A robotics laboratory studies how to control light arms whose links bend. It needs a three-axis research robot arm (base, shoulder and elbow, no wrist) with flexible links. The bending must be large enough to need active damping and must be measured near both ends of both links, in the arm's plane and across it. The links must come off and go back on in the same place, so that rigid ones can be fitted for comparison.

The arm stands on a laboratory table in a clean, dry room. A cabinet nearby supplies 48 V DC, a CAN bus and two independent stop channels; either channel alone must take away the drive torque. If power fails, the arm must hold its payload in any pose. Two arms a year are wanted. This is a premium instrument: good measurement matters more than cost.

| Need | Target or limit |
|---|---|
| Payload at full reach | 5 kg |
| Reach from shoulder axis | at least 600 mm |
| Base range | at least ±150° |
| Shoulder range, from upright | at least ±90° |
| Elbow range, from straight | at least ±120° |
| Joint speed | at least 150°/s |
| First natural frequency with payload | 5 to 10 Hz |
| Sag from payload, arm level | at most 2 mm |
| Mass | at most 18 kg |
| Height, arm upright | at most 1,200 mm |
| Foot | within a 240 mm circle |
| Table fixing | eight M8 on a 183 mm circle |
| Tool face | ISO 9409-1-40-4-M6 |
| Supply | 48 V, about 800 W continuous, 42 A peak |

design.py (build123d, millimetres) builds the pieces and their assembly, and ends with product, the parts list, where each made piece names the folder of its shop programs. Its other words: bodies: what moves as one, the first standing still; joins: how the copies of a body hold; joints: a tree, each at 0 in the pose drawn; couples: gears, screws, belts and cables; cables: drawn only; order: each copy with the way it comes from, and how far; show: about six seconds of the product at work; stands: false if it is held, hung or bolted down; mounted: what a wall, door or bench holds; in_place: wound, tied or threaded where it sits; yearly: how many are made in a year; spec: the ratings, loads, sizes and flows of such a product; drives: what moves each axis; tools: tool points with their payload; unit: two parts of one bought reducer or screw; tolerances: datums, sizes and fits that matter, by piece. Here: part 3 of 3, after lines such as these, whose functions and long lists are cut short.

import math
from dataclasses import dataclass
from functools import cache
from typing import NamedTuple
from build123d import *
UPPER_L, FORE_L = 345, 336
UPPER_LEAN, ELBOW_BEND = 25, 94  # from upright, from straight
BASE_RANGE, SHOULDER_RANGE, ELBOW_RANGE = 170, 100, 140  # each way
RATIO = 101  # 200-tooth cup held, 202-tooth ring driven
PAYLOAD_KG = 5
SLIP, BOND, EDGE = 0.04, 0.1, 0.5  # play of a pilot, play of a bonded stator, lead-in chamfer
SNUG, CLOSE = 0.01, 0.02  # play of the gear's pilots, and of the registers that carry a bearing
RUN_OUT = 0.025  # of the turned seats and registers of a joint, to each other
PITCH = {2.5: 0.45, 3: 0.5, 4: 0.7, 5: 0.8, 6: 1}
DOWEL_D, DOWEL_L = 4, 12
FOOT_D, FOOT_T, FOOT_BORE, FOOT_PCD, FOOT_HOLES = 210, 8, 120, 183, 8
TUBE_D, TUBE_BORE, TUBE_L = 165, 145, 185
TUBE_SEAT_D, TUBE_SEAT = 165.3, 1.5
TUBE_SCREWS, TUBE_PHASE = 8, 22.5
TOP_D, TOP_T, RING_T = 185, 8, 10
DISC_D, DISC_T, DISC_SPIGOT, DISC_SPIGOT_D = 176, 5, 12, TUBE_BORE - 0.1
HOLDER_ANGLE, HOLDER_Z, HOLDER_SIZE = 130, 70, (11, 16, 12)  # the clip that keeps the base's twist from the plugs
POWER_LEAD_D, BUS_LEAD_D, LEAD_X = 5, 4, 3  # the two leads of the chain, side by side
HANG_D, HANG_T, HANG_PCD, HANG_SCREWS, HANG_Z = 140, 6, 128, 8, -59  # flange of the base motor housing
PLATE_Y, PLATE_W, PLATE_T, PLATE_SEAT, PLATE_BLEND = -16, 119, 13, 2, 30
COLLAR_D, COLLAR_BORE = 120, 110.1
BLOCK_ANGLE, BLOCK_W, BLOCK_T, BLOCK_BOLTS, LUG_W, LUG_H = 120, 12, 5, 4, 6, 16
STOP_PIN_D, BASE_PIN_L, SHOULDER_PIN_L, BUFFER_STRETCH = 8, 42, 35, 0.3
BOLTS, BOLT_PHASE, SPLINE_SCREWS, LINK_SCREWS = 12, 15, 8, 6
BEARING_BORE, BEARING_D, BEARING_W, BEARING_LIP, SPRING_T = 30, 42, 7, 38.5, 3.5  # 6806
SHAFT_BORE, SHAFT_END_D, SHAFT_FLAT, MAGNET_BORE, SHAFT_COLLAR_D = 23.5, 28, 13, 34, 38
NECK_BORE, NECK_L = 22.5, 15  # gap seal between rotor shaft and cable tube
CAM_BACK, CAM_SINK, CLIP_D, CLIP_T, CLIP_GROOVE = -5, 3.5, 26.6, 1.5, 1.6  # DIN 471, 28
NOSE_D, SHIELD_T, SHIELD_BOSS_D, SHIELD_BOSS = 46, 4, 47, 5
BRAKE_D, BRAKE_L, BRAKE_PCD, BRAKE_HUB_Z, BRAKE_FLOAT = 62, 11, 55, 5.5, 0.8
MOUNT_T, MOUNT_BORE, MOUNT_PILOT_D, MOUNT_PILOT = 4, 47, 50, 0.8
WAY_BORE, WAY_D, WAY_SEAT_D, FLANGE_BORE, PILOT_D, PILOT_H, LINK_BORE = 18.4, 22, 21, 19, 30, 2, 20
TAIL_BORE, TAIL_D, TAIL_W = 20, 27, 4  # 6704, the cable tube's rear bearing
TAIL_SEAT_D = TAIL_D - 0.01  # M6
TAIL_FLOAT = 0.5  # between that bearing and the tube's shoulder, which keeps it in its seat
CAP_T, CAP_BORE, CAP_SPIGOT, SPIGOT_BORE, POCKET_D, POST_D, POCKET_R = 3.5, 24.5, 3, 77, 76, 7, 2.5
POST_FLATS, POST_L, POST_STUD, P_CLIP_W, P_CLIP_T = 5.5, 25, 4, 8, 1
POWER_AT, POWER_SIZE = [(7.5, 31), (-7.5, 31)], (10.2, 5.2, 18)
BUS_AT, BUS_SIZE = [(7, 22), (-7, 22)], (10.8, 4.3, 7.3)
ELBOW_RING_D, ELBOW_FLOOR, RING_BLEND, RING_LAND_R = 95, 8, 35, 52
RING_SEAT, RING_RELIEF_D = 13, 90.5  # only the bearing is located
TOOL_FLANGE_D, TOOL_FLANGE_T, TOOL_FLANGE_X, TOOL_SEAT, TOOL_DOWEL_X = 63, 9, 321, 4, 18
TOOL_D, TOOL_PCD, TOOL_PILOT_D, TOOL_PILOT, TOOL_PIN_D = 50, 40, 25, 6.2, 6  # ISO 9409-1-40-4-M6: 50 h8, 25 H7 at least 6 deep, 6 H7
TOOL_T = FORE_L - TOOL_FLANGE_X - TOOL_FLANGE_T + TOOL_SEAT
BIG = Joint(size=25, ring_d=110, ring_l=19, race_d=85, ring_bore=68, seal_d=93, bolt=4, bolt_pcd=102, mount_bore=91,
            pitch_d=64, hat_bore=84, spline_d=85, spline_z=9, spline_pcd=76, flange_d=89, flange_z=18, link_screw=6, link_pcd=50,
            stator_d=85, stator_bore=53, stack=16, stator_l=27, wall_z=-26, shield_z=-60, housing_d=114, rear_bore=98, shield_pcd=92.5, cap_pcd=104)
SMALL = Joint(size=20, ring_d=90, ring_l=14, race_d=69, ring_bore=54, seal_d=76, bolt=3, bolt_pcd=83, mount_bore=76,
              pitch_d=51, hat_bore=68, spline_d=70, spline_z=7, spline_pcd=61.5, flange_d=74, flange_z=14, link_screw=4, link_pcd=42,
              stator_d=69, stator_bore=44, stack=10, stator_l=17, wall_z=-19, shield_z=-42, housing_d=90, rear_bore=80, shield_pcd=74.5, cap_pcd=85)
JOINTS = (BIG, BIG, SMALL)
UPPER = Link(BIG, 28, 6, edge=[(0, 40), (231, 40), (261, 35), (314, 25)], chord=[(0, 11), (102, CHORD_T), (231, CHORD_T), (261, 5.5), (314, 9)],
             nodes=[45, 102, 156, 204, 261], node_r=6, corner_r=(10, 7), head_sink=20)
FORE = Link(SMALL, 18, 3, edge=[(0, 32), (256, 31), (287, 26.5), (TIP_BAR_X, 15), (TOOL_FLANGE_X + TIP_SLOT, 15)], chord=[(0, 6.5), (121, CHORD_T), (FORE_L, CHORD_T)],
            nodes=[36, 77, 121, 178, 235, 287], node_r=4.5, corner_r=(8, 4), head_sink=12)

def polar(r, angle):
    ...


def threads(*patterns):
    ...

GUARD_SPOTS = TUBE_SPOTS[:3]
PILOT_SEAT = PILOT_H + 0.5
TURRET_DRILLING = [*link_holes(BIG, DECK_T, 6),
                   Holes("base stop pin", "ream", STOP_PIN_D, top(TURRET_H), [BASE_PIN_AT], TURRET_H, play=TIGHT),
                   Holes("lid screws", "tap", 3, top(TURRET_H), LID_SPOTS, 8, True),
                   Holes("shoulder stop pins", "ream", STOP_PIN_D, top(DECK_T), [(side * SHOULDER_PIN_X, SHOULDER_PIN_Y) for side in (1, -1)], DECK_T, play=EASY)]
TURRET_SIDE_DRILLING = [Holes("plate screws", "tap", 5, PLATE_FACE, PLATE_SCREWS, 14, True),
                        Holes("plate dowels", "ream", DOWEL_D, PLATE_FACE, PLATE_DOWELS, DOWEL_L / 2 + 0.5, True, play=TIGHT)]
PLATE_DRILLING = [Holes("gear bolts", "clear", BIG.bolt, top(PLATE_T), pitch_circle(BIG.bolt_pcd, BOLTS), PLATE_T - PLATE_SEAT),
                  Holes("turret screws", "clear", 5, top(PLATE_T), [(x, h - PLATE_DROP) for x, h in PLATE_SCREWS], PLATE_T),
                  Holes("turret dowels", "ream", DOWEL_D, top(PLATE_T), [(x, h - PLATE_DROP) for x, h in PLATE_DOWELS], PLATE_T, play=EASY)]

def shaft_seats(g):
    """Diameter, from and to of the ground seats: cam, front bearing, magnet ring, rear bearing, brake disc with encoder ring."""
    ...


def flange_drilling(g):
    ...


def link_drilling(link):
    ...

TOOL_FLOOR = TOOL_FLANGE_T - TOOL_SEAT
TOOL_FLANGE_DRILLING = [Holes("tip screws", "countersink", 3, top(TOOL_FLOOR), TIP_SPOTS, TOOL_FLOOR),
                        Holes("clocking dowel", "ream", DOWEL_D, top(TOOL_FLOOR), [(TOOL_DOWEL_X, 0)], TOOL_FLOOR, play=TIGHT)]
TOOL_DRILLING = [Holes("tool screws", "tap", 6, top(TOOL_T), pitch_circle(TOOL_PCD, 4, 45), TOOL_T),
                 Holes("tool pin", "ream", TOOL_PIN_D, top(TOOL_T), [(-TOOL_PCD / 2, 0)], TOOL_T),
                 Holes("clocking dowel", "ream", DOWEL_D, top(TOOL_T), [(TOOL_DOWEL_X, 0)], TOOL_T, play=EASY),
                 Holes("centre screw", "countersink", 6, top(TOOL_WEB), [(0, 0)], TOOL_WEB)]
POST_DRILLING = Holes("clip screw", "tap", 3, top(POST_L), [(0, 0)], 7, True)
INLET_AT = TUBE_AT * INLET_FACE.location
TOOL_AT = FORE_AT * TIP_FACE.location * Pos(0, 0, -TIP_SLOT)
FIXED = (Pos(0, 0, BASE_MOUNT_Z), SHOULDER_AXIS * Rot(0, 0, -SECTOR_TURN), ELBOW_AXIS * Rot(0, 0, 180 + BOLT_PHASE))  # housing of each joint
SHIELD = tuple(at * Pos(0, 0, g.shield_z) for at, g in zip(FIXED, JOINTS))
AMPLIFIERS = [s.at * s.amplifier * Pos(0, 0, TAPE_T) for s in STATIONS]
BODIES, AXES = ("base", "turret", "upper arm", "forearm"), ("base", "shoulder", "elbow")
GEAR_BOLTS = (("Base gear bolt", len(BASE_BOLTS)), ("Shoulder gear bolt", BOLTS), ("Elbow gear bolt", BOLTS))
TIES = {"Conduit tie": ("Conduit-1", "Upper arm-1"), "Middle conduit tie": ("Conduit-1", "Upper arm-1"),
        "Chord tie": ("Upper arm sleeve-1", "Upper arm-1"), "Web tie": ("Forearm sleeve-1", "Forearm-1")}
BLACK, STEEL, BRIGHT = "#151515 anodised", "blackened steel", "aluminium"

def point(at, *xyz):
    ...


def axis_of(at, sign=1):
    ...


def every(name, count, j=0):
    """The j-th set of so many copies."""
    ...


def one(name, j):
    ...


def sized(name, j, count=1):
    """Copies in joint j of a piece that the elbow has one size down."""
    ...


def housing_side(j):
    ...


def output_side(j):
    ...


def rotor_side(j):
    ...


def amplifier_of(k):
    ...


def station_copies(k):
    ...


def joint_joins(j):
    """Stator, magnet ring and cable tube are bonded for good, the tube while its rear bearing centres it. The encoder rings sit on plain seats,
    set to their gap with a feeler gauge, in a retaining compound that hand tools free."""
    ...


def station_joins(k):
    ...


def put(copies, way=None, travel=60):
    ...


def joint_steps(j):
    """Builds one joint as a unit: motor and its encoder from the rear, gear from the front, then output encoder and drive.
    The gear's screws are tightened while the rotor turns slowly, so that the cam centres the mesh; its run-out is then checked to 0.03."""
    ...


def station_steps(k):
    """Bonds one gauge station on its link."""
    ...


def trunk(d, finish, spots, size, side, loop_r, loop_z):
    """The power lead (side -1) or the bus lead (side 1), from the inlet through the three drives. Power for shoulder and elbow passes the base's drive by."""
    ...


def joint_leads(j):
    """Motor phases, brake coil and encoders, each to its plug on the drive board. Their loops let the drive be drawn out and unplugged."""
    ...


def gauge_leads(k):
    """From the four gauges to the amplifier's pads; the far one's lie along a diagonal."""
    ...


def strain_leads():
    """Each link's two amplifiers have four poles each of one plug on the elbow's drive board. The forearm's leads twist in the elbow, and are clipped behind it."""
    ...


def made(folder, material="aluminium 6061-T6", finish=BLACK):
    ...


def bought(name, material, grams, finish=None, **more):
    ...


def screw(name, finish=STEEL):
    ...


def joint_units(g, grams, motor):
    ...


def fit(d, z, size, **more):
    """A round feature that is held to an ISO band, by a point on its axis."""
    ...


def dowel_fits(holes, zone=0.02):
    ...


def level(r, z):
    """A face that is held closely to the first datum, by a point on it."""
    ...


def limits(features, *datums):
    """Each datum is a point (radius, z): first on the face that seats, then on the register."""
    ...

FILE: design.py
def joint_fits(g):
    """Registers and bearing seats of one size of joint. The levels keep the wave spring's room, and so its force, and the floats of brake disc and cable tube."""
    (end_d, _, _), (seat_d, front0, _), (magnet_d, rear1, collar_z), (_, hub_z, _), _ = shaft_seats(g)
    lip_r, abut_r, m5 = (BEARING_LIP + BEARING_D) / 4, (BEARING_BORE + MAGNET_BORE) / 4, [-0.002, 0.007]
    shield = limits([fit(g.rear_bore - CLOSE, SHIELD_T / 2, "h6"), fit(BEARING_D, 0, "H6", position=RUN_OUT), fit(SHIELD_BOSS_D - SLIP, -SHIELD_BOSS / 2, "h8"), level(lip_r, 3 - BEARING_W)],
                    (BRAKE_D / 2, SHIELD_T), ((g.rear_bore - CLOSE) / 2, SHIELD_T / 2))
    shaft = limits([fit(seat_d, front0 + 3, m5), fit(seat_d, rear1 - 3, m5, position=0.01), fit(end_d, CAM_BACK + 3, "h6", position=0.01), fit(magnet_d, collar_z - 3, "h7"),
                    fit(end_d, hub_z - 3, "h7"), fit(NECK_BORE, g.spline_z - 3, "H9"), level(abut_r, front0)], (abut_r, rear1), (seat_d / 2, front0 + 3))
    flange = limits([fit(PILOT_D - SLIP, g.flange_z + PILOT_H / 2, "h6"), fit(g.spline_d, g.spline_z - 1, "H7"), fit(WAY_SEAT_D, g.flange_z - 2, "H7", position=RUN_OUT), *dowel_fits(flange_drilling(g)[2])],
                    (g.spline_pcd / 2, g.spline_z), (g.spline_d / 2, g.spline_z - 1))
    tube = limits([fit(WAY_SEAT_D - SLIP, g.flange_z - 2, "h7"), fit(WAY_SEAT_D - SLIP, g.reader_z - 2, "h7"), fit(TAIL_BORE - SNUG, g.cap_z - 2, "h6"),
                   level(TAIL_BORE / 2 + 0.1, g.cap_z + TAIL_FLOAT)], ((WAY_BORE + WAY_SEAT_D) / 4, g.flange_z), ((WAY_SEAT_D - SLIP) / 2, g.flange_z - 2))
    cap = limits([fit(g.rear_bore - CLOSE, CAP_SPIGOT / 2, "h6"), fit(TAIL_SEAT_D, -TAIL_W / 2, "JS6", position=RUN_OUT)], (g.cap_pcd / 2, 0), ((g.rear_bore - CLOSE) / 2, CAP_SPIGOT / 2))
    seats = [fit(BEARING_D, g.wall_z + 4, "H6"), fit(g.rear_bore, g.shield_z, "H6", position=RUN_OUT), fit(g.stator_d, g.stack_z - 2, "H7"), fit(g.hat_bore - SNUG, g.front_z + EDGE, "h6", position=RUN_OUT),
             level(lip_r, g.wall_z + 0.5 + BEARING_W + SPRING_T), level(g.shield_pcd / 2, g.shield_z + SHIELD_T)]
    housing = lambda *more: limits([*seats, *more], (g.hat_bore / 2 + 2, g.front_z), (BEARING_D / 2, g.wall_z + 4))
    shared = {"End shield": shield, "Rotor shaft": shaft, "Output flange": flange, "Cable tube": tube}
    if g is SMALL:
        return {**{"Elbow " + name.lower(): entry for name, entry in shared.items()}, "Elbow cap": cap, "Elbow housing": housing()}
    return {**shared, "Heat plate": cap, "Shoulder housing": housing(), "Base housing": housing(fit(g.housing_d - SLIP, HANG_Z + 8, "h7"))}


def link_fits(link, *more):
    """A link is measured from its hub's face and pilot, whose play takes up the dowel's offset."""
    return limits([fit(PILOT_D, PILOT_SEAT / 2, "H7"), *dowel_fits(link_drilling(link)[1], SLIP), *more], (PILOT_D / 2 + 2, 0), (PILOT_D / 2, PILOT_SEAT / 2))

FITS = {**joint_fits(BIG), **joint_fits(SMALL),
        "Top disc": limits([fit(BIG.housing_d, 0, "H7"), fit(DISC_SPIGOT_D, -DISC_SPIGOT / 2, "h8")]),
        "Spacer ring": limits([fit(TUBE_BORE, RING_T / 2, "H8")]), "Top flange": limits([fit(TUBE_BORE, TOP_T / 2, "H8"), fit(TUBE_SEAT_D, TUBE_SEAT / 2, "H9")]),
        "Foot flange": limits([fit(TUBE_SEAT_D, FOOT_T - TUBE_SEAT / 2, "H9")]), "Pedestal tube": limits([fit(TUBE_D, TUBE_L / 2, "h10")]),
        "Turret": limits([fit(PILOT_D, PILOT_SEAT / 2, "H7"), *dowel_fits(TURRET_DRILLING[1]), *dowel_fits(TURRET_SIDE_DRILLING[1])]),
        "Base stop pin": limits([fit(STOP_PIN_D, BASE_PIN_L / 2, "js6")]),
        "Shoulder plate": limits([fit(BIG.ring_d, PLATE_SEAT / 2, "H7"), *dowel_fits(PLATE_DRILLING[2])]), "Shoulder collar": limits([fit(COLLAR_BORE, -BIG.ring_l / 2, "H9")]),
        "Encoder mount": limits([fit(MOUNT_PILOT_D - 0.1, MOUNT_PILOT / 4, "h8")]),
        "Upper arm": link_fits(UPPER, {"at": [UPPER_L, 0, ELBOW_FLOOR + RING_SEAT / 2], "d": SMALL.ring_d, "size": "H7"}), "Forearm": link_fits(FORE),
        "Tool flange": limits([fit(TOOL_D, TOOL_FLOOR + TOOL_SEAT / 2, "H7"), *dowel_fits(TOOL_FLANGE_DRILLING[1])]),
        "Tool plate": limits([fit(TOOL_D - CLOSE, TOOL_T / 2, [-0.019, 0.01]), fit(TOOL_PILOT_D, TOOL_T - 2, "H7"), *dowel_fits(TOOL_DRILLING[1]), *dowel_fits(TOOL_DRILLING[2])])}
UP, DOWN, NEAR, FAR = [0, 0, 1], [0, 0, -1], [0, -1, 0], [0, 1, 0]
BRAKE_UNIT, BALL_BEARING, TUBE_BEARING = "spring-applied brake 48 V 8 W, 1.2 N m", "ball bearing 6806-2RS C3 30x42x7", "ball bearing 6704-2RS 20x27x4"

product = {
    "name": "Flexible-link research robot arm",
    "yearly": 2,
    "pieces": {
        "Foot flange": made("foot_flange"), "Pedestal tube": made("pedestal_tube"), "Top flange": made("top_flange"), "Spacer ring": made("spacer_ring", finish=BRIGHT),
        "Top disc": made("top_disc"), "Rim guard": made("rim_guard"), "Turret": made("turret"), "Turret lid": made("turret_lid", "aluminium 5052-H32"),
        "Shoulder plate": made("shoulder_plate"), "Shoulder collar": made("shoulder_collar"),
        "Stop block": made("stop_block", "alloy steel 42CrMo4", STEEL), "Base stop pin": made("base_stop_pin", "alloy steel 42CrMo4", "steel"),
        "Base housing": made("base_housing"), "Shoulder housing": made("shoulder_housing"), "Elbow housing": made("elbow_housing"),
        "Rotor shaft": made("rotor_shaft", "alloy steel 42CrMo4", "steel"), "Elbow rotor shaft": made("elbow_rotor_shaft", "alloy steel 42CrMo4", "steel"),
        "End shield": made("end_shield", finish=BRIGHT), "Elbow end shield": made("elbow_end_shield", finish=BRIGHT), "Encoder mount": made("encoder_mount", finish=BRIGHT),
        "Output flange": made("output_flange", "alloy steel 42CrMo4", STEEL), "Elbow output flange": made("elbow_output_flange", "alloy steel 42CrMo4", STEEL),
        "Cable tube": made("cable_tube", "stainless steel 304", "stainless steel"), "Elbow cable tube": made("elbow_cable_tube", "stainless steel 304", "stainless steel"),
        "Heat plate": made("heat_plate", finish=BRIGHT), "Rear cover": made("rear_cover", "aluminium 5052-H32"), "Elbow cap": made("elbow_cap"),
        "Upper arm": made("upper_arm", "aluminium 7075-T6"), "Forearm": made("forearm", "aluminium 7075-T6"),
        "Tool flange": made("tool_flange"), "Tool plate": made("tool_plate", "aluminium 7075-T6", BRIGHT),
        "Drive board": made("drive_board", "FR4", "green plastic"), "Amplifier board": made("amplifier_board", "FR4", "black plastic"),
        "Tip amplifier board": made("amplifier_board", "FR4", "white plastic"), "Amplifier hood": made("amplifier_hood", "PA12", "black plastic"),
        **joint_units(BIG, (480, 260, 135, 140, 150, 4, 330, 140), "85x16, 18 slots 16 poles, 48 V, 0.11 N m/A, 1.3 N m rated, 3000 rpm"),
        **joint_units(SMALL, (250, 130, 85, 75, 70, 3, 165, 48), "69x10, 18 slots 16 poles, 48 V, 0.11 N m/A, 0.6 N m rated, 3000 rpm"),
        "Rotor bearing outer ring": bought(BALL_BEARING, "bearing steel 100Cr6", 15, "steel"), "Rotor bearing inner ring": bought(BALL_BEARING, "bearing steel 100Cr6", 10, "steel"),
        "Wave spring": bought("multi-turn wave spring for a 42 bore, free height 6.5, 200 N at 3.5", "spring steel", 4, "steel"),
        "Tube bearing outer ring": bought(TUBE_BEARING, "bearing steel 100Cr6", 3.5, "steel"), "Tube bearing inner ring": bought(TUBE_BEARING, "bearing steel 100Cr6", 2.5, "steel"),
        "Circlip": bought("circlip DIN 471 28x1.5", "spring steel", 3, STEEL, flexible=True),
        "Brake": bought(BRAKE_UNIT, "steel", 110), "Brake disc": bought(BRAKE_UNIT, "steel", 20),
        "Motor encoder ring": bought("magnetic encoder ring 44x28", "steel", 18, "dark grey plastic"),
        "Output encoder ring": bought("absolute magnetic encoder ring 40x21", "steel", 15, "dark grey plastic"),
        "Encoder reader": bought("dual absolute encoder reading board, 19 bit, SPI, 3.3 V", "FR4", 9, "green plastic"),
        "Thermal pad": bought("self-adhesive thermal pad 46x15x1.25, 3 W/mK", "silicone", 2, "grey rubber"),
        "Power connector": bought("XT30 socket and plug, 2 poles, 15 A, 30 A peak", "PA6", 3, "yellow plastic"),
        "Motor connector": bought("MR30 socket and plug, 3 poles, 30 A peak", "PA6", 3, "yellow plastic"),
        "Bus connector": bought("JST GH socket and plug, 6 poles", "PA6", 0.5, "white plastic"),
        "Strain connector": bought("JST GH socket and plug, 8 poles", "PA6", 0.6, "white plastic"),
        "Brake connector": bought("JST GH socket and plug, 2 poles", "PA6", 0.3, "white plastic"),
        "Encoder connector": bought("JST SH socket and plug, 8 poles", "PA6", 0.3, "white plastic"),
        "Amplifier connector": bought("JST SH socket and plug, 4 poles", "PA6", 0.2, "black plastic"),
        "Inlet socket": bought("circular flange socket M23, 4 power poles 30 A and 6 signal poles, keyed", "zinc", 60, "nickel"),
        "Cable bush": bought("nylon cable bush for a 19 hole, 10 long", "PA6", 1, "black plastic"),
        "Grommet": bought("split cable grommet 21x21x19 for two leads of 5 and 4", "TPE", 8, "black rubber"),
        "Cable clip": bought("self-adhesive cable clip for two leads of 5 and 4", "PA6", 1.5, "black plastic"),
        "Clip post": bought("hexagon spacer M3x25, male and female", "brass", 5, "nickel",
                            threads=[*threads(POST_DRILLING), {"male": True, "d": 3, "pitch": PITCH[3], "from": [0, 0, 0], "to": [0, 0, -POST_STUD]}]),
        "Lead clip": bought("nylon P-clip for a bundle of 9", "PA6", 0.5, "black plastic"), "Strain lead clip": bought("nylon P-clip for a bundle of 4", "PA6", 0.3, "black plastic"),
        "Base buffer": bought("polyurethane buffer sleeve 8x11x8, 90 Shore A", "TPU", 0.5, "black rubber"),
        "Shoulder buffer": bought("polyurethane tube spring 8x20x45, 55 Shore D, 6.2 kN at 14 mm", "TPU", 14, "black rubber"),
        "Shoulder stop pin": bought(f"hardened dowel pin ISO 8734 {STOP_PIN_D}x{SHOULDER_PIN_L}", "bearing steel 100Cr6", 14, STEEL),
        "Strain gauge": bought("foil strain gauge 350 ohm for aluminium, under a protective coat", "polyimide", 0.05, "#3a2a12 plastic"),
        "Amplifier tape": bought("double-sided acrylic foam tape 28x10x1", "foam", 0.3, "black rubber"),
        "Conduit": bought("slit corrugated conduit PA6, 18 across", "PA6", 35, "#1f4fc4 plastic", flexible=True),
        "Upper arm sleeve": bought("braided cable sleeve 11 x 170", "PET", 3, "black rubber"), "Forearm sleeve": bought("braided cable sleeve 11 x 260", "PET", 5, "black rubber"),
        **{name: bought("cable tie 2.5 x 100", "PA6", 0.3, "black plastic") for name in TIES},
        **{name: {"bought": f"ISO2338 {DOWEL_D}x{DOWEL_L}"} for name in ("Plate dowel", "Flange dowel", "Tool dowel")},
        # Every screw goes in with medium thread lock, which also seals the tapped holes that open into a gear's grease
        "Foot screw": screw("ISO10642 M5x16"), "Disc screw": screw("ISO10642 M5x30"), "Guard screw": screw("ISO10642 M5x40"), "Housing screw": screw("ISO4762 M5x14"),
        "Inlet screw": screw("ISO4762 M2.5x10", "zinc steel"), "Lid screw": screw("ISO4762 M3x8"), "Turret screw, thread lock": screw("ISO4762 M6x12"), "Plate screw": screw("ISO4762 M5x25"),
        "Base gear bolt": screw("ISO4762 M4x30"), "Shoulder gear bolt": screw("ISO4762 M4x40"), "Elbow gear bolt": screw("ISO4762 M3x30", "zinc steel"),
        "Stop block bolt": screw("ISO4762 M4x35"), "Bearing screw": screw("ISO4762 M2.5x20"),
        "Spline screw": screw("ISO4762 M4x20"), "Elbow spline screw": screw("ISO4762 M3x16"), "Shield screw": screw("ISO4762 M2.5x20"), "Brake screw": screw("ISO4762 M2.5x16"),
        "Reader screw": screw("ISO4762 M2.5x5"), "Board screw": screw("ISO4762 M2.5x5"), "Clip screw": screw("ISO4762 M3x8"),
        "Cover screw": screw("ISO4762 M2.5x10", "zinc steel"), "Elbow cover screw": screw("ISO4762 M2.5x10", "zinc steel"),
        "Upper arm screw": screw("ISO4762 M6x16"), "Forearm screw": screw("ISO4762 M4x12"), "Tip screw": screw("ISO10642 M3x8"), "Tool screw": screw("ISO10642 M6x20"),
    },
    "bodies": {
        "base": ["Foot flange-1", *housing_side(0)],
        "turret": ["Turret-1", "Turret lid-1", "Shoulder plate-1", "Shoulder collar-1", "Cable bush-1", "Grommet-1", "Base stop pin-1", "Base buffer-1", *output_side(0), *housing_side(1),
                   *every("Shoulder stop pin", 2), *every("Shoulder buffer", 2),
                   *every("Lid screw", 2), *every("Turret screw, thread lock", LINK_SCREWS), *every("Plate screw", 4), *every("Plate dowel", 2)],
        "upper arm": ["Upper arm-1", "Conduit-1", "Upper arm sleeve-1", "Amplifier hood-1", *output_side(1), *housing_side(2), *station_copies(0), *station_copies(1),
                      *every("Upper arm screw", LINK_SCREWS), *every("Conduit tie", 2), *every("Middle conduit tie", 2), *every("Chord tie", 2)],
        "forearm": ["Forearm-1", "Forearm sleeve-1", "Tool flange-1", "Tool plate-1", "Tool dowel-1", "Tool screw-1", *output_side(2), *station_copies(2), *station_copies(3),
                    *every("Forearm screw", LINK_SCREWS), *every("Tip screw", 2), *every("Web tie", 2)],
        **{f"{name} rotor": rotor_side(j) for j, name in enumerate(AXES)},
    },
    "joins": [*(join for j in range(3) for join in joint_joins(j)), *(join for k in range(4) for join in station_joins(k)),
              ["Base stop pin-1", "Turret-1", "press"], ["Base buffer-1", "Base stop pin-1", "press"],
              *([pin, *other] for pin, buffer in zip(every("Shoulder stop pin", 2), every("Shoulder buffer", 2)) for other in (("Turret-1", "glue"), (buffer, "press"))),
              ["Cable bush-1", "Turret-1", "glue"], ["Cable clip-1", "Pedestal tube-1", "glue"], ["Amplifier hood-1", "Upper arm-1", "glue"],  # bush and hood with silicone, which peels off
              ["Tool dowel-1", "Tool flange-1", "press"], *([pin, "Turret-1", "press"] for pin in every("Plate dowel", 2)),
              *([tie, held, "tie"] for name, pair in TIES.items() for tie in every(name, 2) for held in pair)],
    # The controller keeps the ranges. The buffers meet half a degree past the base's and four past the shoulder's, whose buffer takes 43 J; the elbow has none.
    "joints": [*({"name": name, "type": "hinge", "on": BODIES[j], "moves": BODIES[j + 1], "at": list(point(FIXED[j], 0, 0, -JOINTS[j].ring_l / 2)), "axis": axis_of(FIXED[j]), "range": [-reach - pose, reach - pose]}
                 for j, (name, reach, pose) in enumerate(zip(AXES, (BASE_RANGE, SHOULDER_RANGE, ELBOW_RANGE), (0, -UPPER_LEAN, ELBOW_BEND)))),
               *({"name": f"{name} rotor", "type": "hinge", "on": BODIES[j], "moves": f"{name} rotor", "at": list(SHIELD[j].position), "axis": axis_of(FIXED[j])} for j, name in enumerate(AXES))],
    "couples": [{"follows": f"{name} rotor", "drive": name, "ratio": RATIO, "between": sized("Wave generator", j) + sized("Circular spline", j), "unit": True} for j, name in enumerate(AXES)],
    "drives": [{"joint": name, "by": sized("Stator", j) + sized("Rotor", j), "rated": rated, "peak": peak, "speed": 175, "brake": True}
               for j, (name, rated, peak) in enumerate(zip(AXES, (67, 67, 40), (157, 157, 82)))],
    "tools": [{"on": "Tool plate-1", "at": list(point(TOOL_AT, 0, 0, TOOL_FLOOR + TOOL_T)), "payload_kg": PAYLOAD_KG}],
    # The supply, which is left out; all comes through the inlet socket.
    # 48 V, 42 A, with a braking clamp; the three drives take 17 A at rated torque and full speed, and 37 A at peak. Two power leads (2 x 1.5 mm2), each with a slow 15 A fuse:
    #   one to the base's drive board (6 A, 15 A at peak), one to the shoulder's and on to the elbow's (11 A, 22 A at peak). Each board's bridge feeds its motor (18 A peak) by the motor lead.
    # Each board feeds its brake (48 V, 0.17 A) through a 0.5 A fuse and the brake lead. The brake opens only while the controller and both stop channels let it.
    # Bus lead to the same boards: CAN, two stop channels and the free line (48 V, 1.1 mA each). Either channel, opened, cuts the gate drivers' supply and the brake by switches of its own,
    #   and the controller reads each back. With the drives stopped, a hold-to-run button on the free line lets the chosen brake open, from the supply or a battery.
    #   The bus lead's ground meets each board's through 100 ohm, so that the motors' current returns by the power leads alone.
    # 12 V, 0.1 A, made on each board for the gate drivers of bridge and brake.
    # 3.3 V, 0.2 A, made on each board: controller, both encoders (encoder lead) and, on the elbow's board, the four gauge amplifiers (screened strain leads, with I2C).
    "cables": [*trunk(POWER_LEAD_D, "#9a9aa2 rubber", POWER_AT, POWER_SIZE, -1, 40, -118), *trunk(BUS_LEAD_D, "#6b5648 rubber", BUS_AT, BUS_SIZE, 1, 33, -113),
               *(lead for j in range(3) for lead in joint_leads(j)), *(lead for k in range(4) for lead in gauge_leads(k)), *strain_leads()],
    "order": [*(group for j in range(3) for group in joint_steps(j)),
              *({"group": f"amplifier {k + 1}", "steps": [put(amplifier_of(k)), put(one("Amplifier connector", k), axis_of(AMPLIFIERS[k]), 10)]} for k in range(4)),
              {"group": "pedestal", "steps": [put("Pedestal tube-1"), put("Foot flange-1", DOWN), put(every("Foot screw", TUBE_SCREWS), DOWN),
                                              put("Inlet socket-1", axis_of(INLET_AT)), put(every("Inlet screw", 4), axis_of(INLET_AT)), put("Cable clip-1", [*polar(1, HOLDER_ANGLE + 180), 0], 20)]},
              {"group": "base drive unit", "steps": [put("@base joint"), put(every(*GEAR_BOLTS[0]), UP), put("Stop block-1", UP), put(every("Stop block bolt", BLOCK_BOLTS), UP),
                                                     put("Top disc-1", UP, 100), put(every("Housing screw", HANG_SCREWS), DOWN)]},
              {"group": "turret", "steps": [put("Turret-1"), put("Base stop pin-1", DOWN, 90), put("Base buffer-1", DOWN, 90), put(every("Plate dowel", 2), FAR)]},
              {"group": "upper arm", "steps": [put("Upper arm-1"), *station_steps(0), *station_steps(1), put("Amplifier hood-1", axis_of(AMPLIFIERS[0]), 20)]},
              {"group": "forearm", "steps": [put("Forearm-1"), *station_steps(2), *station_steps(3), *(put(c, axis_of(TOOL_AT)) for c in ("Tool flange-1", every("Tip screw", 2), "Tool dowel-1", "Tool plate-1", "Tool screw-1"))]},
              put("@pedestal"), put("Top flange-1", UP), put("Spacer ring-1", UP), put("@base drive unit", UP, 100), put("Rim guard-1", UP),
              put(every("Disc screw", TUBE_SCREWS - len(GUARD_SPOTS)) + every("Guard screw", len(GUARD_SPOTS)), UP),
              put("@turret", UP, 100), put(every("Turret screw, thread lock", LINK_SCREWS), UP), put("Cable bush-1", UP), put("Grommet-1", NEAR), put("Turret lid-1", UP), put(every("Lid screw", 2), UP),
              put("Shoulder plate-1", FAR, 90), put(every("Plate screw", 4), FAR), put(every("Shoulder stop pin", 2), UP), put(every("Shoulder buffer", 2), UP),
              {"group": "shoulder drive unit", "steps": [put("@shoulder joint"), put("Shoulder collar-1", FAR)]},
              put("@shoulder drive unit", NEAR, 90), put(every("Shoulder gear bolt", BOLTS), FAR),
              put("@upper arm", FAR), put(every("Upper arm screw", LINK_SCREWS), FAR), put("@elbow joint", FAR), put(every("Elbow gear bolt", BOLTS), NEAR),
              put("@forearm", NEAR), put(every("Forearm screw", LINK_SCREWS), NEAR),
              *({"put": [hose], "in_place": "threaded"} for hose in ("Conduit-1", "Upper arm sleeve-1", "Forearm sleeve-1")),
              {"put": [tie for name in TIES for tie in every(name, 2)], "in_place": "tied"}],
    "show": [{"move": {"base": 0, "shoulder": -35, "elbow": -25}, "seconds": 1}, {"move": {"shoulder": 10, "elbow": -15}, "seconds": 0.9},
             {"move": {"base": 100, "shoulder": -20, "elbow": -70}, "seconds": 1.3}, {"move": {"base": -80, "shoulder": 25, "elbow": -130}, "seconds": 1.8},
             {"move": {"base": 0, "shoulder": 0, "elbow": 0}, "seconds": 1.3}],
    "tolerances": FITS,
    "stands": False,
    "mounted": ["Foot flange-1"],
    "spec": {"grams": 16000, "volts": 48, "watts": 800, "mates": [["Tool plate-1", "PCD 40"], ["Foot flange-1", f"PCD {FOOT_PCD}"]]},
}
